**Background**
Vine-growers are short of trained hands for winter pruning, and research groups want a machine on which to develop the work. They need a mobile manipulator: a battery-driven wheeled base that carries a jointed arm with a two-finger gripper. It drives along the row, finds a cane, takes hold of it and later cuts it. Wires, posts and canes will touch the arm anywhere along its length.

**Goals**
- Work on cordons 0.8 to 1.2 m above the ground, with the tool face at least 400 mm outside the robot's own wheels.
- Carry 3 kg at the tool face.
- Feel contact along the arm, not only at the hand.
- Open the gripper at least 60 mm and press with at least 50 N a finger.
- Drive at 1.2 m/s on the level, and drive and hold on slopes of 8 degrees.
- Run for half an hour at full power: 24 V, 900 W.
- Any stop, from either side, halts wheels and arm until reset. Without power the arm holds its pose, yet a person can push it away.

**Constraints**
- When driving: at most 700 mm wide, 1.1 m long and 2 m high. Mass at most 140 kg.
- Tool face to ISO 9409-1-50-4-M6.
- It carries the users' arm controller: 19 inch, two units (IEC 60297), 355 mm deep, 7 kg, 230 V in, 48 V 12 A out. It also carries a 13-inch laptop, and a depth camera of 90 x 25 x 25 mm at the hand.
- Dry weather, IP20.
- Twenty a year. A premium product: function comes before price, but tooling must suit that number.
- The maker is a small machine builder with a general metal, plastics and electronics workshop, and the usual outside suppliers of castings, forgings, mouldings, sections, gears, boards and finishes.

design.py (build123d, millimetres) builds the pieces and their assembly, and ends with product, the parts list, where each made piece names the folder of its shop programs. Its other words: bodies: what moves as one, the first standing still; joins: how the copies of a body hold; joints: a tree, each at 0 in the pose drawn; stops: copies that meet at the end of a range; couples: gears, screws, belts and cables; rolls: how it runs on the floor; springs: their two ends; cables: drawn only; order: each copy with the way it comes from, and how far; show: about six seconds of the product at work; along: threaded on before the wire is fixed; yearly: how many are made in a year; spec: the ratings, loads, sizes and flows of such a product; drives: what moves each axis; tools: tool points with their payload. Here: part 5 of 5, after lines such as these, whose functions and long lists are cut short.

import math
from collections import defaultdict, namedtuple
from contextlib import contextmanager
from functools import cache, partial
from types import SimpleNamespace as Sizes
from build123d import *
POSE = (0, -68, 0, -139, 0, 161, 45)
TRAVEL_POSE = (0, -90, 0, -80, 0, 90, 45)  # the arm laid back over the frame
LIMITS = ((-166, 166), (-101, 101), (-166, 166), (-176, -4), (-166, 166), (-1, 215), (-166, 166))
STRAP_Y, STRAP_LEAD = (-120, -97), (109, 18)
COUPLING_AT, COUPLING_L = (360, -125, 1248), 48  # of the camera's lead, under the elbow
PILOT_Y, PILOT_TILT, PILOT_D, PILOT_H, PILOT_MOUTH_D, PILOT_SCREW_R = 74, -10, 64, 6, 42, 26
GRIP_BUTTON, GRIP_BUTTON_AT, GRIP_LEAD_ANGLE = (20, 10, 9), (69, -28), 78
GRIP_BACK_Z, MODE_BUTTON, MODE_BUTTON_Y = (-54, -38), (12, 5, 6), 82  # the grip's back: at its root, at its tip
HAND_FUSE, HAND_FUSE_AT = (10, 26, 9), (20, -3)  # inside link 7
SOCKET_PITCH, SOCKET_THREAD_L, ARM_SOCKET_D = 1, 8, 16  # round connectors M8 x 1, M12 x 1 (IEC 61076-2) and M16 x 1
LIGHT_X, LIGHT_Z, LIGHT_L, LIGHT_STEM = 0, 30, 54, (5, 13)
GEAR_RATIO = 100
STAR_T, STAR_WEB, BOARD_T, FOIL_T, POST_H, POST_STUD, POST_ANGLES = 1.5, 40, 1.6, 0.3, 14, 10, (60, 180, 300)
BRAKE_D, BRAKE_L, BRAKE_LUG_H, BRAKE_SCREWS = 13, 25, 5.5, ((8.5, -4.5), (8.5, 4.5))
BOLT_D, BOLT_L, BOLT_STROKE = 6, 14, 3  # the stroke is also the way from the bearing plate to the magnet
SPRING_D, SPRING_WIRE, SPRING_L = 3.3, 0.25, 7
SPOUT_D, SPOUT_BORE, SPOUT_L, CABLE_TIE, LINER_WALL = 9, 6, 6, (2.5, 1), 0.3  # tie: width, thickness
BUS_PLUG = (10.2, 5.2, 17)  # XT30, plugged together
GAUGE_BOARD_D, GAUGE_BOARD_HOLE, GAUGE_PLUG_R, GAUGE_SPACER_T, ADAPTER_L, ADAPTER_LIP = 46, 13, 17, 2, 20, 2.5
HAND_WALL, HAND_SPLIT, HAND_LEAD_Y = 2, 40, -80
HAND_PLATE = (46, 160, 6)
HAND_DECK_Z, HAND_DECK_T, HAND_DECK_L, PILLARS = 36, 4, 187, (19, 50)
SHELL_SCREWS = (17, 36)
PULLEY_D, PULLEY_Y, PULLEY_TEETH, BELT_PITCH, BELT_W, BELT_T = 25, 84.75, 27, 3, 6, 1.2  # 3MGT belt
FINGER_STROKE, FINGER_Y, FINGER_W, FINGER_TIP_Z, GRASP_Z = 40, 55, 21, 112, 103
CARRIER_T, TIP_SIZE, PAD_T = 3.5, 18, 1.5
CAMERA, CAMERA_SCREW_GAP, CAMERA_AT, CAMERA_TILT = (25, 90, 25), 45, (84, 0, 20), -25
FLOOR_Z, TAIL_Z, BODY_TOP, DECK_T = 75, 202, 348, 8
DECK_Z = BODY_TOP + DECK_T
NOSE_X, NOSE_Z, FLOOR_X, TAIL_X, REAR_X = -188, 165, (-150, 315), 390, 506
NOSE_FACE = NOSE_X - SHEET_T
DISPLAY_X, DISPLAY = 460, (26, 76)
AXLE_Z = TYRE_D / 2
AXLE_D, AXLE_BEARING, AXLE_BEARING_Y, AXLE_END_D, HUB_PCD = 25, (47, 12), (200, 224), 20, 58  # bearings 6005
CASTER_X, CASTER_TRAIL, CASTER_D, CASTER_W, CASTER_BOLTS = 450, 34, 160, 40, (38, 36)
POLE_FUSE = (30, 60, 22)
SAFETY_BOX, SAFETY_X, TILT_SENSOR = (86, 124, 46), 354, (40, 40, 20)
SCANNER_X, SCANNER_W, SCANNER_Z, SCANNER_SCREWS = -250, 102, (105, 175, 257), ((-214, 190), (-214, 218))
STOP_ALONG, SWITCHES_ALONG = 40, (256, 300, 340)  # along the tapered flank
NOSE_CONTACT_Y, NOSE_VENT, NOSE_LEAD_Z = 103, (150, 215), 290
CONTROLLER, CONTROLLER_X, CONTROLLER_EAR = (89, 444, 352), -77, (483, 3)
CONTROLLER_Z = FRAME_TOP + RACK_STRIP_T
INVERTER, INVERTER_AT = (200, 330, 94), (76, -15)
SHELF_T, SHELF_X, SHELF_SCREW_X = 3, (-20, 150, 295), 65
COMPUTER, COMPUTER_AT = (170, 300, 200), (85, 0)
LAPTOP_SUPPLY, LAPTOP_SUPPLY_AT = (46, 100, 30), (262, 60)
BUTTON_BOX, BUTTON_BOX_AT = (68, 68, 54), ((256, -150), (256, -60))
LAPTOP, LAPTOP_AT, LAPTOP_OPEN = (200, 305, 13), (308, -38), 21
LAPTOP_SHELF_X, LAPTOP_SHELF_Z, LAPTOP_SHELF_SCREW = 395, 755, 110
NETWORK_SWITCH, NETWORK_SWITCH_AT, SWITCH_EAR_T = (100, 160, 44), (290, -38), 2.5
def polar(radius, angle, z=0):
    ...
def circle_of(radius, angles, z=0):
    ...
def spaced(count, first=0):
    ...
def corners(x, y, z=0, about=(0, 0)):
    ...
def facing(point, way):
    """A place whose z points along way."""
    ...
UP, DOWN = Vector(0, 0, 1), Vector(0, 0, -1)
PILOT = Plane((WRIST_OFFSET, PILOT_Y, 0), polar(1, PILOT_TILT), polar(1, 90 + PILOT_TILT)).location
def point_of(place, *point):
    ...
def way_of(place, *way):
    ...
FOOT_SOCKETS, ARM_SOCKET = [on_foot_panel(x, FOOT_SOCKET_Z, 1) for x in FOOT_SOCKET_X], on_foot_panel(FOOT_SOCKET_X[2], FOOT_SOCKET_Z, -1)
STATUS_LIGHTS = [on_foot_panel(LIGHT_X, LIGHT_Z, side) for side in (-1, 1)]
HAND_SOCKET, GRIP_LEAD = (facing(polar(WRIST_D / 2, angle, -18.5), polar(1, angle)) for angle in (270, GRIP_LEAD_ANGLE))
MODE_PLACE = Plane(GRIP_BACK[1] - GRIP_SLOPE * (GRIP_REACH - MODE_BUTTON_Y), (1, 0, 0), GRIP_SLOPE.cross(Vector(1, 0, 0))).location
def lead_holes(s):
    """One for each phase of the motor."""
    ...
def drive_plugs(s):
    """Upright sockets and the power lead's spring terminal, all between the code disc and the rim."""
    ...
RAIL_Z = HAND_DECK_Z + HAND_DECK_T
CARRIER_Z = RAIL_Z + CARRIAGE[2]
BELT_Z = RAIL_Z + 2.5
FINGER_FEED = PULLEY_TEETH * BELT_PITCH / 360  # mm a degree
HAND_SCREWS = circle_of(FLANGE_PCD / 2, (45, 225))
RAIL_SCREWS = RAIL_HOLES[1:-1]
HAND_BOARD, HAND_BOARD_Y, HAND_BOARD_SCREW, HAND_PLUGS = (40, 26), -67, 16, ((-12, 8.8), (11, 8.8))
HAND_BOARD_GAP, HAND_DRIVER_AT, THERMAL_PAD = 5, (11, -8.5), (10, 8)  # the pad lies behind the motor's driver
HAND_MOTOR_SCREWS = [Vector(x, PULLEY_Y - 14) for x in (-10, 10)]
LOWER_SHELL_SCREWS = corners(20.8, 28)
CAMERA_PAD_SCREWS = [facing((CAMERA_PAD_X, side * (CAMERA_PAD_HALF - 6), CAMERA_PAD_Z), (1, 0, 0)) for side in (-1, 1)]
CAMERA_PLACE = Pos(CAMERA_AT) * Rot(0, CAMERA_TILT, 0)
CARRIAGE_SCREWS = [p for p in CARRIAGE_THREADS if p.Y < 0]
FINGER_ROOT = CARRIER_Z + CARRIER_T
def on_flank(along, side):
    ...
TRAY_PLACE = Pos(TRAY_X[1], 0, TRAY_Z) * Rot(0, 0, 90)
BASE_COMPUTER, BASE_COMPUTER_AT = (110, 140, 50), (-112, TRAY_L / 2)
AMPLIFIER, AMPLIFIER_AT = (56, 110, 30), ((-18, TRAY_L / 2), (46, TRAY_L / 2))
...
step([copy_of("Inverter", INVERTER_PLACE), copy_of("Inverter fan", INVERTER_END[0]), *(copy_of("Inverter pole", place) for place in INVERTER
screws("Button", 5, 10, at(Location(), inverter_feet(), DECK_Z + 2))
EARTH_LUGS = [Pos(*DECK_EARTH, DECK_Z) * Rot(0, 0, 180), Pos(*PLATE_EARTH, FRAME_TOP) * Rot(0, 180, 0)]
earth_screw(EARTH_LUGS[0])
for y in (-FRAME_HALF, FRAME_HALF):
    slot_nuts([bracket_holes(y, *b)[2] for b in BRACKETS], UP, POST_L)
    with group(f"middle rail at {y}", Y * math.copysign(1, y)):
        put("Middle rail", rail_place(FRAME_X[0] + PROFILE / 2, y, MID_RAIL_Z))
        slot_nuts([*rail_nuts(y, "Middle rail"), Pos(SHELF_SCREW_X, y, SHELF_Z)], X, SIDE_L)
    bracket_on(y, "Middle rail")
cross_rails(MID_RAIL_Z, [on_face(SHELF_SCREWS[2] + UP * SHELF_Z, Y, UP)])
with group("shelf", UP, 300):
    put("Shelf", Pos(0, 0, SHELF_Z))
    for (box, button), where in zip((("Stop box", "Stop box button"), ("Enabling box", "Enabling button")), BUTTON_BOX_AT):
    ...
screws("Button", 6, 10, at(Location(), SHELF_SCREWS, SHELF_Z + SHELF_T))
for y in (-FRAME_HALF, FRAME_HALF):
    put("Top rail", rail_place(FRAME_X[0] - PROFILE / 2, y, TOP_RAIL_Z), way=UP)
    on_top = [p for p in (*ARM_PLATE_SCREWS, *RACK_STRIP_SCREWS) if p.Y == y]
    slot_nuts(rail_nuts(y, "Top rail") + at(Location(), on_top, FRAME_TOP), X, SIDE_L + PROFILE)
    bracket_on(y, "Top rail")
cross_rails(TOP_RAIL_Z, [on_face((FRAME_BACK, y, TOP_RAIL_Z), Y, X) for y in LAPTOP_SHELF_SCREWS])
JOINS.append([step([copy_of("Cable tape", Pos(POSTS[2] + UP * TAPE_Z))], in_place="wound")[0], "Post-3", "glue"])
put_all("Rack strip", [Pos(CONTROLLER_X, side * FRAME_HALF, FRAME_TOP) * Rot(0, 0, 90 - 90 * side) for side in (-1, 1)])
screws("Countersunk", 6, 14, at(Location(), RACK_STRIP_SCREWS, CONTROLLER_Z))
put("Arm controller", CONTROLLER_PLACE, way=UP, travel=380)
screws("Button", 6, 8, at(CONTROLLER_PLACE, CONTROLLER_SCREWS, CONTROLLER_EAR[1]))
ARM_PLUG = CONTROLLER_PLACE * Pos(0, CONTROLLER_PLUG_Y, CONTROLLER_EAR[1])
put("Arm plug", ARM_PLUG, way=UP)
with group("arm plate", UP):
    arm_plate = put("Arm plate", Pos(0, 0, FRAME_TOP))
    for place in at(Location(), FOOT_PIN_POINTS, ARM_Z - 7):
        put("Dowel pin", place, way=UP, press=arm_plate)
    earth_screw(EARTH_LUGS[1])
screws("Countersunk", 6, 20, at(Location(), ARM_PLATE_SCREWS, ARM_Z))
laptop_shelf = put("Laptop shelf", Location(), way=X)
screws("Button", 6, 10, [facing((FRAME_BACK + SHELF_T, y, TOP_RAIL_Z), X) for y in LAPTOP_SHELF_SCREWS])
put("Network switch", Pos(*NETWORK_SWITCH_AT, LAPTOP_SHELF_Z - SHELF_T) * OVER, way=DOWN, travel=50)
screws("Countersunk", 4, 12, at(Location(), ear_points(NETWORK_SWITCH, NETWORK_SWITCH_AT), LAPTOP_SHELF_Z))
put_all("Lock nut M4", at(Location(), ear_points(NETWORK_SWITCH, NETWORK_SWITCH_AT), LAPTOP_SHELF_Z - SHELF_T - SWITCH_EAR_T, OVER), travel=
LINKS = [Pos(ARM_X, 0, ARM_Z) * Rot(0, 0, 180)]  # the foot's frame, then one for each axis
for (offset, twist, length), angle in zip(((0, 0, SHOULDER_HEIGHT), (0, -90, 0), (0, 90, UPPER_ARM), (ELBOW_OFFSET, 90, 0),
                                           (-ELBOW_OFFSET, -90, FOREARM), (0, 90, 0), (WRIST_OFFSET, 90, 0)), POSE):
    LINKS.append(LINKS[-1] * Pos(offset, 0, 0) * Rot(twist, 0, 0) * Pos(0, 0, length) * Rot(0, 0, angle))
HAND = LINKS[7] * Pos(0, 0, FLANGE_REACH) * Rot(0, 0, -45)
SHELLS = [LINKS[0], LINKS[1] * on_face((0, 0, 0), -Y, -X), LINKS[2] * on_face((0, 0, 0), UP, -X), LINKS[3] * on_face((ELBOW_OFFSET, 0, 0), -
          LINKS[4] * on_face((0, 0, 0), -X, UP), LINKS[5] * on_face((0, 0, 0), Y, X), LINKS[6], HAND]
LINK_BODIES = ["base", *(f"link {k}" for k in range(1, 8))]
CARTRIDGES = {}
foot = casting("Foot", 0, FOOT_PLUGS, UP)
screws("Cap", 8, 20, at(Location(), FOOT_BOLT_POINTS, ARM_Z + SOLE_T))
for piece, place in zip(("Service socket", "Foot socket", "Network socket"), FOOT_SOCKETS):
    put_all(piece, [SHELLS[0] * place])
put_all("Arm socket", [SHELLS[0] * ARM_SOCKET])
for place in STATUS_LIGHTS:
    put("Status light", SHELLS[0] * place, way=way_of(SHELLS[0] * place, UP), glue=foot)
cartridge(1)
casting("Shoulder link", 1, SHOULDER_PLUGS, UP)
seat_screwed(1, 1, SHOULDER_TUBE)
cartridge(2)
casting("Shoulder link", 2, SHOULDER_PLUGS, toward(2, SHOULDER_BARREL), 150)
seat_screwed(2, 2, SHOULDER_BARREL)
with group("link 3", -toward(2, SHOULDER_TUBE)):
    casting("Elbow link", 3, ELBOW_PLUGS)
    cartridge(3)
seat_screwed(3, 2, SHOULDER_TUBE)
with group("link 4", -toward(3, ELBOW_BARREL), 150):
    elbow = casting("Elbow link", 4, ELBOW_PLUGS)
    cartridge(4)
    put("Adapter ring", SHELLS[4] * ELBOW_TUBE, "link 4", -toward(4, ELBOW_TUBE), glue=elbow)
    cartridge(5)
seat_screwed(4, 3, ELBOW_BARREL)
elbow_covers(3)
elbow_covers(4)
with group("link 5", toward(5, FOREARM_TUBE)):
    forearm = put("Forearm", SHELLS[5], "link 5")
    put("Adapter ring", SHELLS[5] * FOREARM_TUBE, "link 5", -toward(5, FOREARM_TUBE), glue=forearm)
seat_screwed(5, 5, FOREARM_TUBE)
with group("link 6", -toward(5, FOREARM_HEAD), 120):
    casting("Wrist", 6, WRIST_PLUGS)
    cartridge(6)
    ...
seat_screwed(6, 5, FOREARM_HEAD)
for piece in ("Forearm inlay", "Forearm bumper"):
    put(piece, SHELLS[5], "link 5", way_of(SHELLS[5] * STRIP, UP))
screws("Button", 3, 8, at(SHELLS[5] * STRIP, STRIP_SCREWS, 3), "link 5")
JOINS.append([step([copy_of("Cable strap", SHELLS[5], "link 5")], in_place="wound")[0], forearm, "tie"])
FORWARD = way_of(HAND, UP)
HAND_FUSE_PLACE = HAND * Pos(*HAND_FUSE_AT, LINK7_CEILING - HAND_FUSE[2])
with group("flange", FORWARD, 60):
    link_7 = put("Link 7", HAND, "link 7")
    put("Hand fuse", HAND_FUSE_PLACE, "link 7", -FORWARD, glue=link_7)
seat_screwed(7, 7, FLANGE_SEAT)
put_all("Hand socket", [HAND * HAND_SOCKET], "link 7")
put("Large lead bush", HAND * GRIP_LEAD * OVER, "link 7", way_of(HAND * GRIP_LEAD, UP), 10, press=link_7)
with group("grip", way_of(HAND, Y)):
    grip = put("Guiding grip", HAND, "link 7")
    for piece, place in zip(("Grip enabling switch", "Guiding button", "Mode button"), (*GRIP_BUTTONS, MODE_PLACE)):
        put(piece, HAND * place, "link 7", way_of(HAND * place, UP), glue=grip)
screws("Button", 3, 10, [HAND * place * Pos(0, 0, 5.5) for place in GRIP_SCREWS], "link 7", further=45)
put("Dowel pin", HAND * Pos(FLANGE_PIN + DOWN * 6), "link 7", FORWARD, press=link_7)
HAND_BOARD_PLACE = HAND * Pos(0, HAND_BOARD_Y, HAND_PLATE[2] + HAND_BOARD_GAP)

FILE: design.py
with group("hand frame", FORWARD):
    hand_plate = put("Hand plate", HAND, "link 7")
    standoffs(HAND_BOARD_GAP, 6, at(HAND_BOARD_PLACE, [X * side * HAND_BOARD_SCREW for side in (-1, 1)], -HAND_BOARD_GAP), "link 7")
    put("Thermal pad", HAND_BOARD_PLACE * Pos(*HAND_DRIVER_AT, -HAND_BOARD_GAP), "link 7", FORWARD, glue=hand_plate)
    put("Hand board", HAND_BOARD_PLACE, "link 7", FORWARD)
    screws("Button", 3, 5, at(HAND_BOARD_PLACE, [X * side * HAND_BOARD_SCREW for side in (-1, 1)], BOARD_T), "link 7")
    standoffs(HAND_DECK_Z - HAND_PLATE[2], 6, at(HAND, corners(*PILLARS), HAND_PLATE[2]), "link 7")
    put("Hand cover", HAND, "link 7", -FORWARD)
    screws("Button", 3, 10, at(HAND, corners(*SHELL_SCREWS), -4, OVER), "link 7")
# These two stay captive in their cages; with the fingers open a key reaches them, and the hand comes off whole.
screws("Button", 6, 16, at(HAND, HAND_SCREWS, HAND_PLATE[2]), "link 7")
FINGERS = {"right finger": HAND * Pos(0, FINGER_Y), "left finger": HAND * Rot(0, 0, 180) * Pos(0, FINGER_Y)}

with group("finger drive", FORWARD):
    hand_deck = put("Hand deck", HAND * Pos(0, 0, HAND_DECK_Z), "link 7")
    for place in at(HAND, HAND_SCREWS):
        put("Screw cage", place, "link 7", -FORWARD, glue=hand_deck)
    hand_motor = step([copy_of("Hand motor", HAND, "link 7"), copy_of("Hand motor shaft", HAND * Pos(0, PULLEY_Y), "drive pulley")], -FORWARD)
    screws("Countersunk", 3, 10, at(HAND, HAND_MOTOR_SCREWS, RAIL_Z), "link 7")
    step([copy_of("Guide rail", HAND * Pos(0, 0, RAIL_Z), "link 7"),
          *(copy_of("Carriage", place * Pos(0, 0, RAIL_Z), body) for body, place in FINGERS.items())], FORWARD)
    screws("Cap", 3, 6, at(HAND, RAIL_SCREWS, RAIL_Z + 3), "link 7")
    put("Drive pulley", HAND * Pos(0, PULLEY_Y), "drive pulley", FORWARD, glue=hand_motor[1])
    step([copy_of("Idler pulley", HAND * Pos(0, -PULLEY_Y), "idler pulley"), copy_of("Idler pin", HAND * Pos(0, -PULLEY_Y), "link 7")], FORWARD)
    # The belt goes on with the idler slid in. A key in the idler's pin draws it tight, and holds the pin while the nut is locked.
    step([copy_of("Hand belt", HAND, "link 7")], in_place="wound")
    put("Lock nut M4", HAND * Pos(0, -PULLEY_Y, HAND_DECK_Z) * OVER, "link 7", -FORWARD)
screws("Countersunk", 3, 10, at(HAND, corners(*PILLARS), RAIL_Z), "link 7")
for body, place in FINGERS.items():
    put("Finger carrier", place * Pos(0, 0, CARRIER_Z), body, FORWARD)
    put("Finger", place * Pos(0, 0, FINGER_ROOT), body, FORWARD)
    screws("Cap", 3, 10, at(place, CARRIAGE_SCREWS, FINGER_ROOT + 4), body, further=55)
put("Hand front", HAND, "link 7", FORWARD, 80)
screws("Button", 3, 8, at(HAND, LOWER_SHELL_SCREWS, RAIL_Z + 4), "link 7")
for body, place in FINGERS.items():
    tip = put("Fingertip", place * Pos(0, 0, FINGER_ROOT), body, FORWARD)
    for side in (-1, 1):
        put("Finger pad", place * on_face((0, FINGER_STROKE - FINGER_Y + PAD_T, GRASP_Z), X * side, -Y), body, way_of(place, -Y), 10, glue=tip)
    screws("Button", 3, 8, [place * facing((0, -2, GRASP_Z), Y)], body)
put("Camera bracket", HAND, "link 7", way_of(HAND, X))
put_all("Bracket screw", [HAND * place * Pos(0, 0, 5) for place in CAMERA_PAD_SCREWS], "link 7", 18)
put("Camera", HAND * CAMERA_PLACE, "link 7", way_of(HAND * CAMERA_PLACE, UP))
screws("Button", 3, 10, at(HAND * CAMERA_PLACE, [Y * side * CAMERA_SCREW_GAP / 2 for side in (-1, 1)], -6, OVER), "link 7")
COUPLING = facing(COUPLING_AT, (-1, 0, -0.4))
put("USB coupling", COUPLING, "link 3", -Y)

LAPTOP_PLACE = Pos(*LAPTOP_AT, LAPTOP_SHELF_Z)
laptop = step([copy_of("Laptop", LAPTOP_PLACE), copy_of("Laptop keys", LAPTOP_PLACE * Pos(0, 0, LAPTOP[2])),
               copy_of("Laptop lid", LAPTOP_PLACE * Pos(3 - LAPTOP[0] / 2, 0, LAPTOP[2]) * Rot(0, -LAPTOP_OPEN, 0))], UP, 150)
JOINS.append([laptop[0], laptop_shelf, "rests"])


# ================================================================ cables
# Rails
#   24 V, 100 A: two batteries in series, through the 100 A fuse on the plus pole and the main switch to the inverter and the relay board's two
#     M5 terminals.
#   Charging, 8 A: from the nose contacts or the rear socket, each through its own diode, and a 10 A fuse on the relay board to a second 10 A fuse
#     on the plus pole, so that the lead is fused at both ends. With the switch off the charger feeds nothing but the batteries.
#   24 V, 2 x 20 A, 40 A peak: through a relay and a 30 A fuse each to the wheel amplifiers. Each drives one wheel's motor and brake, and reads
#     its encoder, through one cable.
#   24 V, 2 x 3 A: from a fuse each to the base computer, and to the safety controller, which feeds the scanner and the tilt sensor. 5 V USB
#     from that computer to the display.
#   230 V, 1000 W: from the inverter to the arm controller, the control computer, the network switch and the laptop's supply, by three-core
#     cords. The inverter's earth also goes to a screw of its own in the deck and one in the arm plate.
#   48 V, 12 A and CAN: from the arm controller to the foot, and from drive board to drive board as far as the hand board, by a flat twin lead
#     of 1.5 mm2 (0.75 beyond axis 4) and a twisted pair. The power lead is threaded through a joint bare end first and held in its board's spring
#     terminal; the plugs of bus and gauge lead pass the tube endwise. Where two leads meet in a link they plug together. The bundle is tied to
#     the spouts at both ends of the tube, so that it twists only along the PTFE liner and nothing moves at a board.
#     Each drive board feeds its motor by three soldered wires (1.5 mm2 for 8.5 A and 15 A peak in the large drives, 0.5 mm2 for 2.5 A and 3.9 A
#     in the small) and its brake magnet, reads both encoders, and gives 3.3 V to its gauge board. The first also serves the foot's lights,
#     the last the keypad and the grip.
#   48 V, 1 A: through a fuse in link 7 to the hand's socket and lead. The hand board makes 24 V, 1.25 A for the fingers, and ends the bus with 120 ohm.
#   5 V USB: from the laptop along the outside of the arm to the camera.
# Stops: the three stop buttons, both key switches and the scanner's two outputs go to the safety controller on two channels each, and any of them
#   stops both wheels and arm. The amplifiers first brake along a ramp; then the controller drops their two STO inputs and the relays. Its other
#   pair of outputs goes by way of the stop box to the arm controller's stop input. Nothing restarts until a key is turned to reset, and the wheels
#   stay off while a plug opens the charging socket's pilot contact, whether the charger is on or not. The scanner gives its ranges to the base
#   computer; the controller picks its field by the speed.
#   Hand guiding needs the grip's enabling switch; the boxed enabling button reaches the arm controller through the foot and the arm's cable.
#   Without power all nine brakes fall in, and a hard push on the arm slips their clutches.
# Speed: in the travel pose the robot tips at 2.8 m/s2 on the level, and at 1.1 going down 10 degrees. Up to 4 degrees on the tilt sensor the safety
#   controller allows 1.5 m/s and stops at 1 m/s2; on steeper ground 0.5 m/s and 0.5 m/s2; beyond 10 degrees it stops. Until the arm controller
#   reports that pose, the wheels creep at 0.1 m/s, too slow for a stop to lift the caster by more than a few millimetres, and stand still on more
#   than 4 degrees. The wheel brakes alone give 2.4 m/s2; on 10 degrees they stop the robot in 0.2 m and hold 1.7 times its pull.
# Reach: the arm controller takes the tilt as well. It stretches the arm ahead only on less than 1 degree, and there limits its pull to 15 N;
#   on a slope the arm works to the side, where the vines stand. It swings the shoulder forward at 60 degrees a second at most, since a stop from
#   above about 90 could tip the robot.
CABLES = []
RED, DARK_CABLE, GREY_CABLE, BLUE_CABLE = "#d23b35 plastic", "black rubber", "#77787a plastic", "#2f62b8 plastic"
EARTH_CABLE = "#9db52c plastic"
Stop = namedtuple("Stop", "body point way")


def run(body, place, *points):
    """Points (x, y, z) on one body; (x, y, z, way) where the direction is set."""
    return [Stop(body, point_of(place, *p[:3]), way_of(place, p[3]) if p[3:] else None) for p in map(tuple, points)]


on_base = partial(run, "base", Location())


def backward(stops):
    return [stop._replace(way=stop.way and -stop.way) for stop in stops[::-1]]


def cable(d, finish, *runs):
    stops, through = sum(runs, []), []
    for before, stop, after in zip([stops[0], *stops], stops, [*stops[1:], stops[-1]]):
        way = stop.way or sum(((b.point - a.point).normalized() for a, b in ((before, stop), (stop, after)) if a is not b), Vector())
        through.append([stop.body, [round(v, 2) for v in stop.point], [round(v, 3) for v in way.normalized()]])
    CABLES.append({"d": d, "finish": finish, "through": through})


# ---------------------------------------------------------------- inside the arm
def in_link(link, *points):
    return run(LINK_BODIES[link], SHELLS[link], *points)


def plug(axis, name, contact=(0, 0)):
    """Where a lead leaves a drive board."""
    c = CARTRIDGES[axis]
    x, y, _ = drive_plugs(c.s)[name] + contact
    heights = {"power socket": (BUS_PLUG[2],), "bus socket": (0, BUS_PLUG[2]), "power lead": (c.s.terminal_h,)}.get(name, (0,))
    return run(c.fixed, c.here, *((x, -y, c.s.board_z - BOARD_T - height, DOWN) for height in heights))


TUBE_LANES, LANE_R = {"power lead": 180, "bus lead": 270, "gauges": 0, "grip": 90}, 1.7


def through_tube(axis, name, contact=(0, 0)):
    """From the board in a fixed loop to the bridge's spout, along the cable tube, and out by the spout on the gauge spacer."""
    c = CARTRIDGES[axis]
    x, y, _ = drive_plugs(c.s)[name] + contact
    start, lane = Vector(x, -y, c.s.spout_z - SPOUT_L), polar(LANE_R, TUBE_LANES[name], c.s.spout_z - SPOUT_L)
    crest = (start + lane) / 2 + DOWN * min((lane - start).length / 2, 9.5)
    return (plug(axis, name, contact) + run(c.fixed, c.here, (*start, DOWN), (*crest, lane - start), (*lane, UP), (lane.X, lane.Y, c.s.tube_end, UP))
            + run(c.output, c.here, *((lane.X, lane.Y, z, UP) for z in (c.s.hub_z[1], c.s.gauge_z + BOARD_T + SPOUT_L))))


for axis, c in CARTRIDGES.items():
    s, plugs, on_gauges = c.s, drive_plugs(c.s), c.s.gauge_z + BOARD_T
    for hole, finish in zip(lead_holes(s), (RED, GREY_CABLE, DARK_CABLE)):
        cable(s.lead_d - 0.1, finish, run(c.fixed, c.here, *((hole.X, hole.Y, z, DOWN) for z in (s.plate_in + 0.5, s.board_z))))
    for x, finish in ((-0.7, RED), (0.7, DARK_CABLE)):
        cable(1.2, finish, run(c.fixed, c.here, (s.brake_r + x, -BRAKE_D / 2, s.plate_out - 6, -Y),
                               (plugs["brake"].X + x, -plugs["brake"].Y - 1.5, s.board_z, Vector(0, -1, -1))))
    cable(2, GREY_CABLE, through_tube(axis, "gauges"),
          run(c.output, c.there, (9, 0, on_gauges + SPOUT_L + 8, X), *((GAUGE_PLUG_R, 0, on_gauges + z, DOWN) for z in (SPOUT_L, 0))))
    cable(0.3, "#c98a2b plastic", run(c.output, c.there, (0, -min(s.cross[0] / 2 - 4, 22), s.hub_z[1] + FOIL_T / 2, -Y),
                                      (0, -GAUGE_BOARD_D / 2 - 2.5, on_gauges, UP), (0, -GAUGE_PLUG_R - 4, on_gauges + 2, Y),
                                      (0, -GAUGE_PLUG_R, on_gauges, DOWN)))


def inside_socket(place, x=0, y=0):
    return run("base", SHELLS[0] * place, (x, y, -SOCKET_THREAD_L, DOWN), (x, y, -18, DOWN))


for k, place in enumerate(FOOT_SOCKETS):
    cable(3, DARK_CABLE, inside_socket(place), backward(inside_socket(ARM_SOCKET, 3.2 - 3.2 * k, -2)))
for side, place in zip((-1, 1), STATUS_LIGHTS):
    for x, finish in ((-1.4, RED), (0, GREY_CABLE), (1.4, DARK_CABLE)):  # 12 V, data, return
        cable(1.2, finish, run("base", SHELLS[0] * place, (x, 0, -LIGHT_STEM[1], DOWN), (x, 0, -26, DOWN)), backward(plug(1, "panel")))
# Power and bus run side by side; each link holds a bow of slack, which takes up the twist of its joints.
for line, thick, thin, finish, aside in (("power", 2.3, 1.8, RED, -1.5), ("bus", 2, 2, DARK_CABLE, 1.5)):
    lead, inlet = partial(through_tube, name=f"{line} lead"), partial(plug, name=f"{line} socket")

    def between(link, *points):
        return run(LINK_BODIES[link], SHELLS[link] * Pos(0, 0, aside), *points)

    cable(thick, finish, inside_socket(ARM_SOCKET, aside, 2.5), between(0, (-55, -5, 40), (-15, 25, 36), (18, 12, 28)), backward(inlet(1)))
    cable(thick, finish, lead(1), between(1, (4, -130, 14), (48, -92, 22), (84, -54, 16), (108, -18, 12), (112, 6, 12, Y)), backward(inlet(2)))
    cable(thick, finish, lead(2), between(2, (78, -12, 0), (76, -54, 0), (42, -92, 0), (6, -135, 0)), backward(lead(3)))
    cable(thick, finish, inlet(3), between(3, (96, -21, -2), (70, -21, 24), (45, -20, 50), (14, -6, 54)), backward(lead(4)))
    cable(thin, finish, inlet(4), between(4, (25, -4, 101), (29, -11.5, 94), (35.5, -15, 78), (39, -21, 68), (46, -29, 50), (70, -30, 22), (96, -30, -2)),
          backward(inlet(5)))
    cable(thin, finish, lead(5), between(5, (14, -208, 0), (52, -174, 0), (68, -135, 6), (73, -100, -6), (77, -66, 0), (83.5, -45, 0), (86, -24, 0)),
          backward(lead(6)))
    cable(thin, finish, inlet(6), between(6, (12, 17, 46), (8, 26, 39), (23, 26, 33), (48, 36, 14), (84, 46, -4)), backward(inlet(7)))
INTO_SOCKET = run("link 7", HAND * HAND_SOCKET, (0, 0, -SOCKET_THREAD_L, UP))
FUSE_IN, FUSE_OUT = (run("link 7", HAND_FUSE_PLACE, (0, side * HAND_FUSE[1] / 2, HAND_FUSE[2] / 2, -Y)) for side in (1, -1))
cable(1.8, RED, through_tube(7, "power lead"), run("link 7", HAND, (3, 10, -18.5, Y), (12, 19, -17.5, X)), FUSE_IN)
cable(1.8, RED, FUSE_OUT, run("link 7", HAND, (10, -26, -18, -X)), INTO_SOCKET)
cable(2, DARK_CABLE, through_tube(7, "bus lead"), run("link 7", HAND, (1.5, -14, HAND_SOCKET.position.Z - 0.5, -Y)), INTO_SOCKET)
cable(2, GREY_CABLE, plug(7, "panel"), run("link 6", SHELLS[6] * PILOT, (0, 0, -16, UP), (0, 0, PILOT_H, UP)))
# Two channels and a return for the enabling switch, a pair for the guiding button
for (side, pin, contact), core in zip(((-1, -4, 1), (-1, 0, 2), (-1, 4, 0), (1, 0, -2), (1, 4, -1)), circle_of(0.7, spaced(5))):
    cable(0.8, GREY_CABLE if pin else DARK_CABLE, through_tube(7, "grip", (contact, -1.3)),
          run("link 7", HAND * GRIP_LEAD * Pos(core), (0, 0, -26, UP), (0, 0, 1.5, UP)),
          run("link 7", HAND * Pos(core), (9, 50, -27, DOWN), (side * 5 + 5, 55, -37), (side * 10, 63, -40, Y)),
          run("link 7", HAND, (side * 10, GRIP_BUTTON_AT[0] + pin, GRIP_BUTTON_AT[1] - GRIP_BUTTON[1] / 2, UP)))
# The mode button shares the guiding button's pair, and its resistor tells the two apart
for pin, x, finish in ((0, -2, DARK_CABLE), (4, 2, GREY_CABLE)):
    cable(0.8, finish, run("link 7", HAND, (10, GRIP_BUTTON_AT[0] + pin, GRIP_BUTTON_AT[1] - GRIP_BUTTON[1] / 2, DOWN)),
          run("link 7", HAND * MODE_PLACE, (x, MODE_BUTTON[1] / 2, 1 - MODE_BUTTON[2], -Y)))
cable(3.5, DARK_CABLE, run("link 7", HAND * HAND_SOCKET, (0, 0, 16, UP)),
      run("link 7", HAND, (0, HAND_LEAD_Y, -8, Vector(0, -0.5, 1)), (-1, -85, 12, UP), (-7, -73, 27, Y)),
      run("link 7", HAND_BOARD_PLACE, (*HAND_PLUGS[0], BOARD_T, DOWN)))
cable(3, GREY_CABLE, run("link 7", HAND_BOARD_PLACE, (*HAND_PLUGS[1], BOARD_T, UP)),
      run("link 7", HAND, (9, -42, 25, Y), (0, PULLEY_Y - 62, HAND_DECK_Z - 11, Y)))


# ---------------------------------------------------------------- inside the base
def behind(place):
    return run("base", place, (0, 0, -30, DOWN))


def on_relay_board(name, height=26):
    return run("base", RELAY_PLACE, (*RELAY_PLUGS[name], BOARD_T + height, DOWN), (*RELAY_PLUGS[name], BOARD_T, DOWN))


def on_tray(where, size, dx, dy):
    return run("base", TRAY_PLACE, (where[0] + dx, where[1] + dy, SHELF_T + size[2], DOWN))


def on_safety(dx, dy):
    return run("base", SAFETY_PLACE, (dx, dy, SAFETY_BOX[2], DOWN))


def pole(battery, k):
    return run("base", BATTERIES[battery], (*BATTERY_POLES[k], UP))


def from_pole_fuse(y):
    return run("base", POLE_FUSE_PLACE, (0, y, POLE_FUSE[2], UP))


def up_the_grommet(dx, dy):
    return on_base(*((DECK_GROMMET[0] + dx, DECK_GROMMET[1] + dy, z, UP) for z in (BODY_TOP - 6, DECK_Z + 8)))


on_computer = partial(on_tray, BASE_COMPUTER_AT, BASE_COMPUTER)
MAIN_SWITCH, CHARGER = (behind(place) for place in REAR_PLACES)
cable(8, RED, pole(0, 0), on_base((262, -85, 280), (262, 85, 280)), backward(pole(1, 1)))
cable(8, RED, from_pole_fuse(20), on_base((170, -110, 312), (390, -40, 300)), backward(MAIN_SWITCH))
cable(8, RED, MAIN_SWITCH, on_base((380, 25, 290), (200, 60, 308), (30, 110, 290)), on_relay_board("plus"))
cable(8, DARK_CABLE, pole(1, 0), on_base((70, 135, 290)), on_relay_board("minus"))
cable(6, DARK_CABLE, CHARGER, on_base((430, 70, 262), (340, 85, 280), (130, 90, 298), (-50, 105, 296)), on_relay_board("charging socket"))
cable(3, GREY_CABLE, CHARGER, on_base((445, 40, 258), (410, 40, 285)), on_safety(32, 35))  # the pilot contact
cable(4, GREY_CABLE, run("base", TILT_PLACE, (0, 0, TILT_SENSOR[2], UP)), on_base((418, -12, 280)), on_safety(32, -20))
cable(6, RED, from_pole_fuse(38), on_base((100, -55, 302), (-10, 85, 303)), on_relay_board("charging output"))
for place, finish in zip(NOSE_PLACES, (RED, DARK_CABLE)):
    cable(4, finish, behind(place), on_base((-128, place.position.Y / 2 + 45, 280)), on_relay_board("nose contacts"))
for (name, side), where in zip(SIDES.items(), AMPLIFIER_AT):
    cable(6, RED, backward(on_relay_board(f"{name} amplifier")), on_base((0, where[0] / 2 + 58, 274)), on_tray(where, AMPLIFIER, 0, -40))
    cable(8, GREY_CABLE, backward(on_tray(where, AMPLIFIER, 0, 42)),
          on_base((-118, where[0], 262, -X), (-152, side * 36, 215, DOWN), (-100, side * 40, 135), (-30, side * 40, AXLE_Z, X)))
    cable(3, GREY_CABLE, backward(on_tray(where, AMPLIFIER, -15, 0)), on_base((-42, where[0] / 2 - 45, 280)), on_computer(40, 0))
    cable(4, DARK_CABLE, backward(on_tray(where, AMPLIFIER, 15, 0)), on_base((10, where[0] + 10, 312), (270, side * 30, 312)), on_safety(-32, side * 20))
    cable(4, DARK_CABLE, behind(on_flank(STOP_ALONG, side)), on_base((215, side * 160, 305), (290, side * 70, 300)), on_safety(-32, side * 50))
    cable(3, DARK_CABLE, behind(on_flank(SWITCHES_ALONG[0], side)), on_safety(20, side * 50))
    for k, along in enumerate(SWITCHES_ALONG[1:]):
        cable(4, GREY_CABLE, behind(on_flank(along, side)), on_base((375, side * (45 - 10 * k), 312), (250, side * 14 - 62 + 6 * k, 326), (40, -100, 310)),
              on_computer(side * 20, -55 + 12 * k))
cable(4, RED, backward(on_relay_board("computer")), on_base((-75, 120, 296), (-75, -20, 296)), on_computer(30, 55))
cable(4, RED, backward(on_relay_board("safety controller")), on_base((-30, 150, 305), (150, 120, 322), (290, 45, 305)), on_safety(-32, 35))
cable(3, GREY_CABLE, run("base", Pos(DISPLAY_X, 0, BODY_TOP), (0, 0, -4, DOWN)), on_base((425, -10, 322), (300, -40, 330), (30, -85, 318)), on_computer(0, -30))
for side, gland, finish, end in zip((-1, 1), SCANNER_GLANDS, (GREY_CABLE, DARK_CABLE),
                                    (on_base((-135, -50, 295)) + on_computer(10, 55),
                                     on_base((-90, 5, 322, X), (90, 0, 322, X), (270, -5, 322)) + on_safety(-32, -5))):
    cable(5, finish, on_base((*gland + X * SCANNER_X, UP), *((x, side * 3, NOSE_LEAD_Z, X) for x in (NOSE_FACE - 12, NOSE_X + 12))), end)

# ---------------------------------------------------------------- in and round the frame
PLUS_POLE, MINUS_POLE = (run("base", place, (0, 0, 26, DOWN)) for place in INVERTER_END[1:])
MAINS_Y, COMPUTER_BACK, SWITCH_Z = INVERTER_AT[1] + INVERTER[1] / 2, COMPUTER_AT[0] + COMPUTER[0] / 2, LAPTOP_SHELF_Z - SHELF_T - NETWORK_SWITCH[2] / 2
SUPPLY_BACK, LAPTOP_FAR = LAPTOP_SUPPLY_AT[0] + LAPTOP_SUPPLY[0] / 2, LAPTOP_AT[1] + LAPTOP[1] / 2
SWITCH_NEAR, SWITCH_FAR = (NETWORK_SWITCH_AT[1] + side * NETWORK_SWITCH[1] / 2 for side in (-1, 1))
cable(8, RED, MAIN_SWITCH, on_base((370, -14, 295)), up_the_grommet(6, -6),
      on_base((325, -70, 440), (312, -170, 560), (225, -200, 640), (144, -188, 657), (74, -195, 614), (35, -200, 548), (70, -205, 508), (150, -205, 512),
              (168, -192, 590), (120, -180, 632),
              (66, -185, 573), (85, -192, 520), (130, -218, 505), (150, -262, 503), (130, -275, 450), (55, -250, 437)), PLUS_POLE)
cable(8, DARK_CABLE, pole(1, 0), on_base((165, 95, 294), (255, 20, 300)), up_the_grommet(-6, -6),
      on_base((285, -80, 410), (250, -215, 400), (215, -275, 392), (170, -262, 386)), MINUS_POLE)
for x, end in ((10, ((CONTROLLER_X + 10, 215, 378), (CONTROLLER_X, 150, 372), (CONTROLLER_X, 120, CONTROLLER_Z - CONTROLLER[2], UP))),
               (60, ((110, 195, 420), (165, 211, 470), (185, 205, 520), (215, 150, 555), (COMPUTER_BACK, 110, 560, -X))),
               (100, ((200, 195, 415), (305, 190, 455), (325, 170, 560), (300, 100, 700), (290, SWITCH_FAR, SWITCH_Z, -Y))),
               (140, ((250, 180, 410), (325, 140, 450), (330, 100, 500), (SUPPLY_BACK, LAPTOP_SUPPLY_AT[1] + 30, 506, -X)))):
    cable(6, DARK_CABLE, on_base((x, MAINS_Y, 400, Y), *end))
cable(4, DARK_CABLE, on_base((SUPPLY_BACK, LAPTOP_SUPPLY_AT[1] - 30, 506, X), (345, 90, 540), (350, 180, 620), (330, 180, 745),
                             (320, LAPTOP_FAR, LAPTOP_SHELF_Z + 8, -Y)))
cable(5, GREY_CABLE, on_base((350, LAPTOP_FAR, LAPTOP_SHELF_Z + 8, Y), (362, 145, 742), (378, 90, 722), (378, 10, 726),
                             (NETWORK_SWITCH_AT[0] + NETWORK_SWITCH[0] / 2, -10, SWITCH_Z, -X)))
for lug, way in zip(EARTH_LUGS, (((116, MAINS_Y, 378, Y),), ((-10, MAINS_Y, 425, Y), (-24, 180, 450), (-26, 186, 495, UP), (-26, 190, 715, UP)))):
    cable(3.5, EARTH_CABLE, on_base(*way), backward(run("base", lug, (16, 0, 2.6, X))))
cable(5, DARK_CABLE, backward(on_safety(-32, 8)), up_the_grommet(-8, 5),
      on_base((315, -50, 420), (325, -115, 485), (BUTTON_BOX_AT[0][0] + BUTTON_BOX[0] / 2, BUTTON_BOX_AT[0][1] + 16, 515, -X)))
cable(5, GREY_CABLE, on_base((CONTROLLER_X, 60, CONTROLLER_Z - CONTROLLER[2], DOWN), (CONTROLLER_X + 10, 150, 370), (-10, 196, 378), (120, 204, 436),
                             (240, 208, 445), (262, 208, 510), (230, 90, 600), (COMPUTER_BACK, 70, 600, -X)))
cable(5, GREY_CABLE, on_base((COMPUTER_BACK, 40, 640, X), (240, 90, 660), (265, 85, 715), (265, SWITCH_FAR, SWITCH_Z, -Y)))
cable(5, BLUE_CABLE, backward(on_computer(-20, 20)), on_base((-20, -120, 300), (250, -24, 312)), up_the_grommet(4, 7),
      on_base((353, -170, 421), (412, -215, 370), (415, -240, 277), (349, -275, 245), (270, -315, 283), (215, -325, 355), (222, -300, 424), (291, -265, 498),
              (322, -220, 571), (305, -180, 661), (262, -150, 722), (262, SWITCH_NEAR, SWITCH_Z, Y)))
cable(5, DARK_CABLE, on_base((BUTTON_BOX_AT[0][0] + BUTTON_BOX[0] / 2, BUTTON_BOX_AT[0][1], 515, X), (362, -100, 470), (440, -60, 430), (520, -50, 385),
                             (560, -40, 291), (552, -70, 225), (520, -130, 250), (500, -115, 370),
                             (450, -20, 429), (494, 10, 446), (515, 20, 400), (440, 60, 372), (300, 150, 364), (150, 200, 363), (10, 203, 363), (-55, 190, 370),
                             (CONTROLLER_X, 175, CONTROLLER_Z - CONTROLLER[2], UP)))
cable(4, DARK_CABLE, run("base", SHELLS[0] * FOOT_SOCKETS[1], (0, 0, 8, UP)),
      on_base((100, -200, 785), (110, -252, 772), (122, -268, 745), (145, -268, 675), (166, -268, 574), (193, -268, 477), (235, -250, 380), (300, -170, 385),
              (325, -80, 480),
      (BUTTON_BOX_AT[1][0] + BUTTON_BOX[0] / 2, BUTTON_BOX_AT[1][1], 515, -X)))
INTO_FOOT = run("base", SHELLS[0] * ARM_SOCKET, (0, 0, 12, DOWN))

cable(9, DARK_CABLE, run("base", ARM_PLUG, (0, 0, 58, UP)), on_base((-45, 168, 860, X), (-8, 172, 818), (40, 175, 775), (105, 135, 800)), INTO_FOOT)
cable(2, GREY_CABLE, run("base", ARM_PLUG, (12, 0, 44, X + UP)), on_base((0, 160, 850), (90, 135, 835)), INTO_FOOT)  # its screen's earth

# The camera's lead, and its blue extension from the elbow down to the laptop
cable(3.5, DARK_CABLE, run("link 7", HAND * CAMERA_PLACE, (0, -CAMERA[1] / 2, CAMERA[2] / 2, -Y)),
      run("link 7", Location(), (-184, -85, 1640), (-182, -120, 1570)),
      run("link 5", Location(), (-150, -132, 1500), (-85, -135, 1460), (-15, -136, 1447)),
      in_link(5, (STRAP_LEAD[0] + 8, -80, STRAP_LEAD[1] + 3), *((STRAP_LEAD[0], y, STRAP_LEAD[1], -Y) for y in STRAP_Y[::-1])),
      run("link 4", Location(), (165, -115, 1418), (256, -105, 1398), (345, -112, 1380), (408, -125, 1308)), run("link 3", COUPLING, (0, 0, 0, UP)))
cable(5, BLUE_CABLE, run("link 3", COUPLING, (0, 0, COUPLING_L, UP)), run("link 3", Location(), (246, -150, 1191)),
      on_base((207, -190, 1107), (203, -215, 978), (148, -250, 850), (93, -280, 750), (103, -285, 631), (165, -285, 503), (249, -285, 450), (324, -260, 452),
              (352, -215, 532), (335, -215, 640), (300, -235, 735),
              (285, LAPTOP_AT[1] - LAPTOP[1] / 2, LAPTOP_SHELF_Z + 8, Y)))


# ================================================================ motion
def hinge(name, on, moves, place, way=UP, **more):
    return {"name": name, "type": "hinge", "on": on, "moves": moves, "at": tuple(place.position), "axis": tuple(way_of(place, way)), **more}


JOINTS, COUPLES, DRIVES, STOPS, SPRINGS = [], [], [], [], []
for k, c in sorted(CARTRIDGES.items()):
    axis = Plane(c.there.position, z_dir=way_of(LINKS[k], UP)).location
    JOINTS += [hinge(f"A{k}", LINK_BODIES[k - 1], LINK_BODIES[k], axis, range=[limit - POSE[k - 1] for limit in LIMITS[k - 1]]),
               hinge(f"A{k} rotor", c.fixed, f"rotor {k}", axis),
               hinge(f"A{k} clutch", f"rotor {k}", f"brake star {k}", c.here * Pos(0, 0, c.s.star_z + STAR_T / 2), holds_by=c.clutch)]
    COUPLES.append({"follows": f"A{k} rotor", "drive": f"A{k}", "ratio": GEAR_RATIO * (1 if c.fixed == LINK_BODIES[k] else -1), "between": c.gear,
                    "unit": True})
    DRIVES.append({"joint": f"A{k}", "by": c.motor, "rated": c.s.torque, "peak": c.s.peak, "speed": c.s.speed, "brake": True})
    # The bolt is drawn with power on, held in by its magnet; without power the spring throws it between the star's webs and against the plate.
    bolt = f"brake bolt {k}"
    JOINTS.append({**hinge(bolt, c.fixed, bolt, c.bolt_seat, range=[0, BOLT_STROKE]), "type": "slide"})
    STOPS += [{"joint": bolt, "at": end, "between": pair} for end, pair in zip((0, BOLT_STROKE), c.bolt_stops)]
    SPRINGS.append({"copy": c.spring, "from": [c.fixed, tuple(point_of(c.bolt_seat, 0, 0, -SPRING_L))], "to": [bolt, tuple(c.bolt_seat.position)]})
for name, side in SIDES.items():
    JOINTS.append(hinge(f"{name} wheel", "base", f"{name} wheel", Pos(0, side * AXLE_BEARING_Y[1], AXLE_Z), -Y))
    DRIVES.append({"joint": f"{name} wheel", "by": WHEEL_DRIVES[name], "rated": 28, "peak": 56, "speed": 660, "brake": True})
JOINTS += [hinge("caster swivel", "base", "caster fork", Pos(CASTER_X, 0, CASTER_TOP - 23)),
           hinge("caster wheel", "caster fork", "caster wheel", Pos(CASTER_AXLE.position), -Y),
           hinge("drive pulley", "link 7", "drive pulley", HAND * Pos(0, PULLEY_Y, BELT_Z), range=[-FINGER_STROKE / FINGER_FEED, 0]),
           hinge("idler pulley", "link 7", "idler pulley", HAND * Pos(0, -PULLEY_Y, BELT_Z))]
COUPLES.append({"follows": "idler pulley", "drive": "drive pulley", "between": ["Idler pulley-1", "Drive pulley-1"], "belt": "Hand belt-1"})
# The carriers sit on opposite runs of the belt: 1.8 N m at a pitch radius of 12.9 gives each finger 70 N, and 37 rpm give 50 mm/s.
for k, (body, place) in enumerate(FINGERS.items(), 1):
    JOINTS.append({**hinge(body, "link 7", body, place * Pos(0, 0, RAIL_Z + 4), Y, range=[-FINGER_STROKE, 0]), "type": "slide"})
    COUPLES.append({"follows": body, "drive": "drive pulley", "ratio": FINGER_FEED, "between": [f"Finger carrier-{k}", "Drive pulley-1"],
                    "belt": "Hand belt-1"})
DRIVES.append({"joint": "drive pulley", "by": hand_motor, "rated": 1.8, "peak": 3.6, "speed": 222})
TRAVEL = {f"A{k}": angle - drawn for k, (angle, drawn) in enumerate(zip(TRAVEL_POSE, POSE), 1)}


def copies(piece):
    return [place * MAKERS[piece]() for place in PLACES[piece]]


if __name__ == "__main__":
    assembly = Compound(children=[
        *copies("Belly"),  # Belly
        *copies("Caster pad"),  # Caster pad
        *copies("Battery frame"),  # Battery frame
        *copies("Button screw M6x10"),  # Button screw M6x10
        *copies("Motor plate"),  # Motor plate
        *copies("Tray ledge"),  # Tray ledge
        *copies("Wheel arch"),  # Wheel arch
        *copies("Rear gusset"),  # Rear gusset
        *copies("Front gusset"),  # Front gusset
        *copies("Right flank"),  # Right flank
        *copies("Rear skirt"),  # Rear skirt
        *copies("Front skirt"),  # Front skirt
        *copies("Left flank"),  # Left flank
        *copies("Rim"),  # Rim
        *copies("Top band"),  # Top band
        *copies("Arch trim"),  # Arch trim
        *copies("Axle housing"),  # Axle housing
        *copies("Axle bearing inner ring"),  # Axle bearing inner ring
        *copies("Axle bearing outer ring"),  # Axle bearing outer ring
        *copies("Axle spacer"),  # Axle spacer
        *copies("Axle"),  # Axle
        *copies("Motor key"),  # Motor key
        *copies("Hub key"),  # Hub key
        *copies("Button screw M5x12"),  # Button screw M5x12
        *copies("Wheel motor"),  # Wheel motor
        *copies("Wheel motor output"),  # Wheel motor output
        *copies("Cap screw M6x25"),  # Cap screw M6x25
        *copies("Wheel hub"),  # Wheel hub
        *copies("Axle washer"),  # Axle washer
        *copies("Button screw M8x16"),  # Button screw M8x16
        *copies("Wheel rim"),  # Wheel rim
        *copies("Tyre"),  # Tyre
        *copies("Caster plate"),  # Caster plate
        *copies("Caster fork"),  # Caster fork
        *copies("Caster wheel"),  # Caster wheel
        *copies("Caster tyre"),  # Caster tyre
        *copies("Nose grommet"),  # Nose grommet
        *copies("Scanner bracket"),  # Scanner bracket
        *copies("Button screw M6x16"),  # Button screw M6x16
        *copies("Lock nut M6"),  # Lock nut M6
        *copies("Scanner"),  # Scanner
        *copies("Scanner plug"),  # Scanner plug
        *copies("Scanner hood"),  # Scanner hood
        *copies("Button screw M5x10"),  # Button screw M5x10
        *copies("Stop button"),  # Stop button
        *copies("Stop guard"),  # Stop guard
        *copies("Panel nut"),  # Panel nut
        *copies("Blind plug"),  # Blind plug
        *copies("Main switch"),  # Main switch
        *copies("Charging socket"),  # Charging socket
        *copies("Charging contact"),  # Charging contact
        *copies("Vent"),  # Vent
        *copies("Key switch"),  # Key switch
        *copies("Panel socket"),  # Panel socket
        *copies("Safety controller"),  # Safety controller
        *copies("Tilt sensor"),  # Tilt sensor
        *copies("Frame foam"),  # Frame foam
        *copies("Battery"),  # Battery
        *copies("Tie rod"),  # Tie rod
        *copies("Battery bar"),  # Battery bar
        *copies("Bar foam"),  # Bar foam
        *copies("Pole fuse"),  # Pole fuse
        *copies("Cap screw M6x10"),  # Cap screw M6x10
        *copies("Electronics tray"),  # Electronics tray
        *copies("Base computer"),  # Base computer
        *copies("Button screw M3x6"),  # Button screw M3x6
        *copies("Wheel amplifier"),  # Wheel amplifier
        *copies("Standoff M3x8 stud 4"),  # Standoff M3x8 stud 4
        *copies("Relay board"),  # Relay board
        *copies("Deck"),  # Deck
        *copies("Display"),  # Display
        *copies("Deck grommet"),  # Deck grommet
        *copies("Post"),  # Post
        *copies("Countersunk screw M8x25"),  # Countersunk screw M8x25
        *copies("Countersunk screw M6x14"),  # Countersunk screw M6x14
        *copies("Inverter"),  # Inverter
        *copies("Inverter fan"),  # Inverter fan
        *copies("Inverter pole"),  # Inverter pole
        *copies("Earth lug"),  # Earth lug
        *copies("Button screw M5x8"),  # Button screw M5x8
        *copies("Slot nut"),  # Slot nut
        *copies("Middle rail"),  # Middle rail
        *copies("Corner bracket"),  # Corner bracket
        *copies("Button screw M6x12"),  # Button screw M6x12
        *copies("Cross rail"),  # Cross rail
        *copies("Button screw M8x45"),  # Button screw M8x45
        *copies("Shelf"),  # Shelf
        *copies("Stop box"),  # Stop box
        *copies("Stop box button"),  # Stop box button
        *copies("Button screw M4x12"),  # Button screw M4x12
        *copies("Enabling box"),  # Enabling box
        *copies("Enabling button"),  # Enabling button
        *copies("Control computer"),  # Control computer
        *copies("Lock nut M4"),  # Lock nut M4
        *copies("Laptop supply"),  # Laptop supply
        *copies("Top rail"),  # Top rail
        *copies("Cable tape"),  # Cable tape
        *copies("Rack strip"),  # Rack strip
        *copies("Arm controller"),  # Arm controller
        *copies("Button screw M6x8"),  # Button screw M6x8
        *copies("Arm plug"),  # Arm plug
        *copies("Arm plate"),  # Arm plate
        *copies("Dowel pin"),  # Dowel pin
        *copies("Countersunk screw M6x20"),  # Countersunk screw M6x20
        *copies("Laptop shelf"),  # Laptop shelf
        *copies("Network switch"),  # Network switch
        *copies("Countersunk screw M4x12"),  # Countersunk screw M4x12
        *copies("Foot"),  # Foot
        *copies("Link plug"),  # Link plug
        *copies("Cap screw M8x20"),  # Cap screw M8x20
        *copies("Service socket"),  # Service socket
        *copies("Foot socket"),  # Foot socket
        *copies("Network socket"),  # Network socket
        *copies("Arm socket"),  # Arm socket
        *copies("Status light"),  # Status light
        *copies("Large housing"),  # Large housing
        *copies("Large stator"),  # Large stator
        *copies("Large rotor bearing inner ring"),  # Large rotor bearing inner ring
        *copies("Large rotor bearing outer ring"),  # Large rotor bearing outer ring
        *copies("Large rotor shaft"),  # Large rotor shaft
        *copies("Large rotor"),  # Large rotor
        *copies("Large snap ring"),  # Large snap ring
        *copies("Large preload washer"),  # Large preload washer
        *copies("Large bearing plate"),  # Large bearing plate
        *copies("Large lead bush"),  # Large lead bush
        *copies("Standoff M3x14 stud 10"),  # Standoff M3x14 stud 10
        *copies("Large wave generator"),  # Large wave generator
        *copies("Large circular spline"),  # Large circular spline
        *copies("Cap screw M3x16"),  # Cap screw M3x16
        *copies("Large torque sensor"),  # Large torque sensor
        *copies("Large gauge foil"),  # Large gauge foil
        *copies("Large lock ring"),  # Large lock ring
        *copies("Large seal"),  # Large seal
        *copies("Large crossed roller inner ring"),  # Large crossed roller inner ring
        *copies("Large crossed roller outer ring"),  # Large crossed roller outer ring
        *copies("Large bearing nut"),  # Large bearing nut
        *copies("Large grease disc"),  # Large grease disc
        *copies("Large flexspline"),  # Large flexspline
        *copies("Cap screw M5x12"),  # Cap screw M5x12
        *copies("Large cable tube"),  # Large cable tube
        *copies("Large V-ring"),  # Large V-ring
        *copies("Large gauge spacer"),  # Large gauge spacer
        *copies("Gauge board"),  # Gauge board
        *copies("Cap screw M2.5x8"),  # Cap screw M2.5x8
        *copies("Large clutch washer"),  # Large clutch washer
        *copies("Large clutch lining"),  # Large clutch lining
        *copies("Large brake star"),  # Large brake star
        *copies("Large clutch plate"),  # Large clutch plate
        *copies("Large clutch nut"),  # Large clutch nut
        *copies("Large motor encoder ring"),  # Large motor encoder ring
        *copies("Brake magnet"),  # Brake magnet
        *copies("Brake spring"),  # Brake spring
        *copies("Brake bolt"),  # Brake bolt
        *copies("Cap screw M3x12"),  # Cap screw M3x12
        *copies("Large drive board"),  # Large drive board
        *copies("Bus plug"),  # Bus plug
        *copies("Large joint encoder ring"),  # Large joint encoder ring
        *copies("Large tail bearing inner ring"),  # Large tail bearing inner ring
        *copies("Large tail bearing outer ring"),  # Large tail bearing outer ring
        *copies("Large tube liner"),  # Large tube liner
        *copies("Large tail bridge"),  # Large tail bridge
        *copies("Set screw M3x3"),  # Set screw M3x3
        *copies("Button screw M3x14"),  # Button screw M3x14
        *copies("Cable tie"),  # Cable tie
        *copies("Seat screw"),  # Seat screw
        *copies("Shoulder link"),  # Shoulder link
        *copies("Elbow link"),  # Elbow link
        *copies("Adapter ring"),  # Adapter ring
        *copies("Small housing"),  # Small housing
        *copies("Small stator"),  # Small stator
        *copies("Small rotor bearing inner ring"),  # Small rotor bearing inner ring
        *copies("Small rotor bearing outer ring"),  # Small rotor bearing outer ring

        *copies("Small rotor shaft"),  # Small rotor shaft
        *copies("Small rotor"),  # Small rotor
        *copies("Small snap ring"),  # Small snap ring
        *copies("Small preload washer"),  # Small preload washer
        *copies("Small bearing plate"),  # Small bearing plate
        *copies("Small lead bush"),  # Small lead bush
        *copies("Small wave generator"),  # Small wave generator
        *copies("Small circular spline"),  # Small circular spline
        *copies("Small torque sensor"),  # Small torque sensor
        *copies("Small gauge foil"),  # Small gauge foil
        *copies("Small lock ring"),  # Small lock ring
        *copies("Small seal"),  # Small seal
        *copies("Small crossed roller inner ring"),  # Small crossed roller inner ring
        *copies("Small crossed roller outer ring"),  # Small crossed roller outer ring
        *copies("Small bearing nut"),  # Small bearing nut
        *copies("Small grease disc"),  # Small grease disc
        *copies("Small flexspline"),  # Small flexspline
        *copies("Cap screw M3x8"),  # Cap screw M3x8
        *copies("Small cable tube"),  # Small cable tube
        *copies("Small V-ring"),  # Small V-ring
        *copies("Small gauge spacer"),  # Small gauge spacer
        *copies("Small clutch washer"),  # Small clutch washer
        *copies("Small clutch lining"),  # Small clutch lining
        *copies("Small brake star"),  # Small brake star
        *copies("Small clutch plate"),  # Small clutch plate
        *copies("Small clutch nut"),  # Small clutch nut
        *copies("Small motor encoder ring"),  # Small motor encoder ring
        *copies("Small drive board"),  # Small drive board
        *copies("Small joint encoder ring"),  # Small joint encoder ring
        *copies("Small tail bearing inner ring"),  # Small tail bearing inner ring
        *copies("Small tail bearing outer ring"),  # Small tail bearing outer ring
        *copies("Small tube liner"),  # Small tube liner
        *copies("Small tail bridge"),  # Small tail bridge
        *copies("Long seat screw"),  # Long seat screw
        *copies("Elbow bumper"),  # Elbow bumper
        *copies("Elbow cap"),  # Elbow cap
        *copies("Button screw M3x12"),  # Button screw M3x12
        *copies("Forearm"),  # Forearm
        *copies("Wrist"),  # Wrist
        *copies("Wrist cap"),  # Wrist cap
        *copies("Button screw M3x10"),  # Button screw M3x10
        *copies("Keypad"),  # Keypad
        *copies("Key foil"),  # Key foil
        *copies("Forearm inlay"),  # Forearm inlay
        *copies("Forearm bumper"),  # Forearm bumper
        *copies("Button screw M3x8"),  # Button screw M3x8
        *copies("Cable strap"),  # Cable strap
        *copies("Link 7"),  # Link 7
        *copies("Hand fuse"),  # Hand fuse
        *copies("Hand socket"),  # Hand socket
        *copies("Guiding grip"),  # Guiding grip
        *copies("Grip enabling switch"),  # Grip enabling switch
        *copies("Guiding button"),  # Guiding button
        *copies("Mode button"),  # Mode button
        *copies("Hand plate"),  # Hand plate
        *copies("Standoff M3x5 stud 6"),  # Standoff M3x5 stud 6
        *copies("Thermal pad"),  # Thermal pad
        *copies("Hand board"),  # Hand board
        *copies("Button screw M3x5"),  # Button screw M3x5
        *copies("Standoff M3x30 stud 6"),  # Standoff M3x30 stud 6
        *copies("Hand cover"),  # Hand cover
        *copies("Hand deck"),  # Hand deck
        *copies("Screw cage"),  # Screw cage
        *copies("Hand motor"),  # Hand motor
        *copies("Hand motor shaft"),  # Hand motor shaft
        *copies("Countersunk screw M3x10"),  # Countersunk screw M3x10
        *copies("Guide rail"),  # Guide rail
        *copies("Carriage"),  # Carriage
        *copies("Cap screw M3x6"),  # Cap screw M3x6
        *copies("Drive pulley"),  # Drive pulley
        *copies("Idler pulley"),  # Idler pulley
        *copies("Idler pin"),  # Idler pin
        *copies("Hand belt"),  # Hand belt
        *copies("Finger carrier"),  # Finger carrier
        *copies("Finger"),  # Finger
        *copies("Cap screw M3x10"),  # Cap screw M3x10
        *copies("Hand front"),  # Hand front
        *copies("Fingertip"),  # Fingertip
        *copies("Finger pad"),  # Finger pad
        *copies("Camera bracket"),  # Camera bracket
        *copies("Bracket screw"),  # Bracket screw
        *copies("Camera"),  # Camera
        *copies("USB coupling"),  # USB coupling
        *copies("Laptop"),  # Laptop
        *copies("Laptop keys"),  # Laptop keys
        *copies("Laptop lid"),  # Laptop lid
    ])

product = {
    "name": "Rolling Panda vine-pruning mobile manipulator",
    "yearly": 20,
    "pieces": PIECES,
    "bodies": BODIES,
    "joins": JOINS,
    "joints": JOINTS,
    "couples": COUPLES,
    "drives": DRIVES,
    "stops": STOPS,
    "springs": SPRINGS,
    # The drive axle is the front tipping line: 10 degrees of slope are borne in the travel pose or working to the side, level floors stretched ahead.
    "rolls": {"along": [-1, 0, 0], "wheels": [["left wheel", "Tyre-1"], ["right wheel", "Tyre-2"], ["caster wheel", "Caster tyre-1"]]},
    "tools": [{"on": "Link 7-1", "at": tuple(HAND.position), "payload_kg": 3}],
    "cables": CABLES,
    "order": ORDER,
    "show": [{"move": TRAVEL, "seconds": 0.8},
             {"move": {"roll": 200}, "seconds": 1.1},
             {"move": {"A1": -30, "A2": 75, "A3": 25, "A4": 45, "A5": 30, "A6": 20, "A7": -90}, "seconds": 1.7},
             {"move": {"drive pulley": -160}, "seconds": 1.1},
             {"move": {"A7": 0, "A6": -15}, "seconds": 0.8},
             {"move": TRAVEL, "seconds": 1.2},
             {"move": {"roll": 0, "drive pulley": 0}, "seconds": 1.1}],
    # The mass is an estimate: base 70 kg, arm 18, controller 7, frame and what it carries 20.
    "spec": {"grams": 115000, "volts": 24, "watts": 900, "ip": 20, "mates": [["Link 7-1", "PCD 50"]]},
}
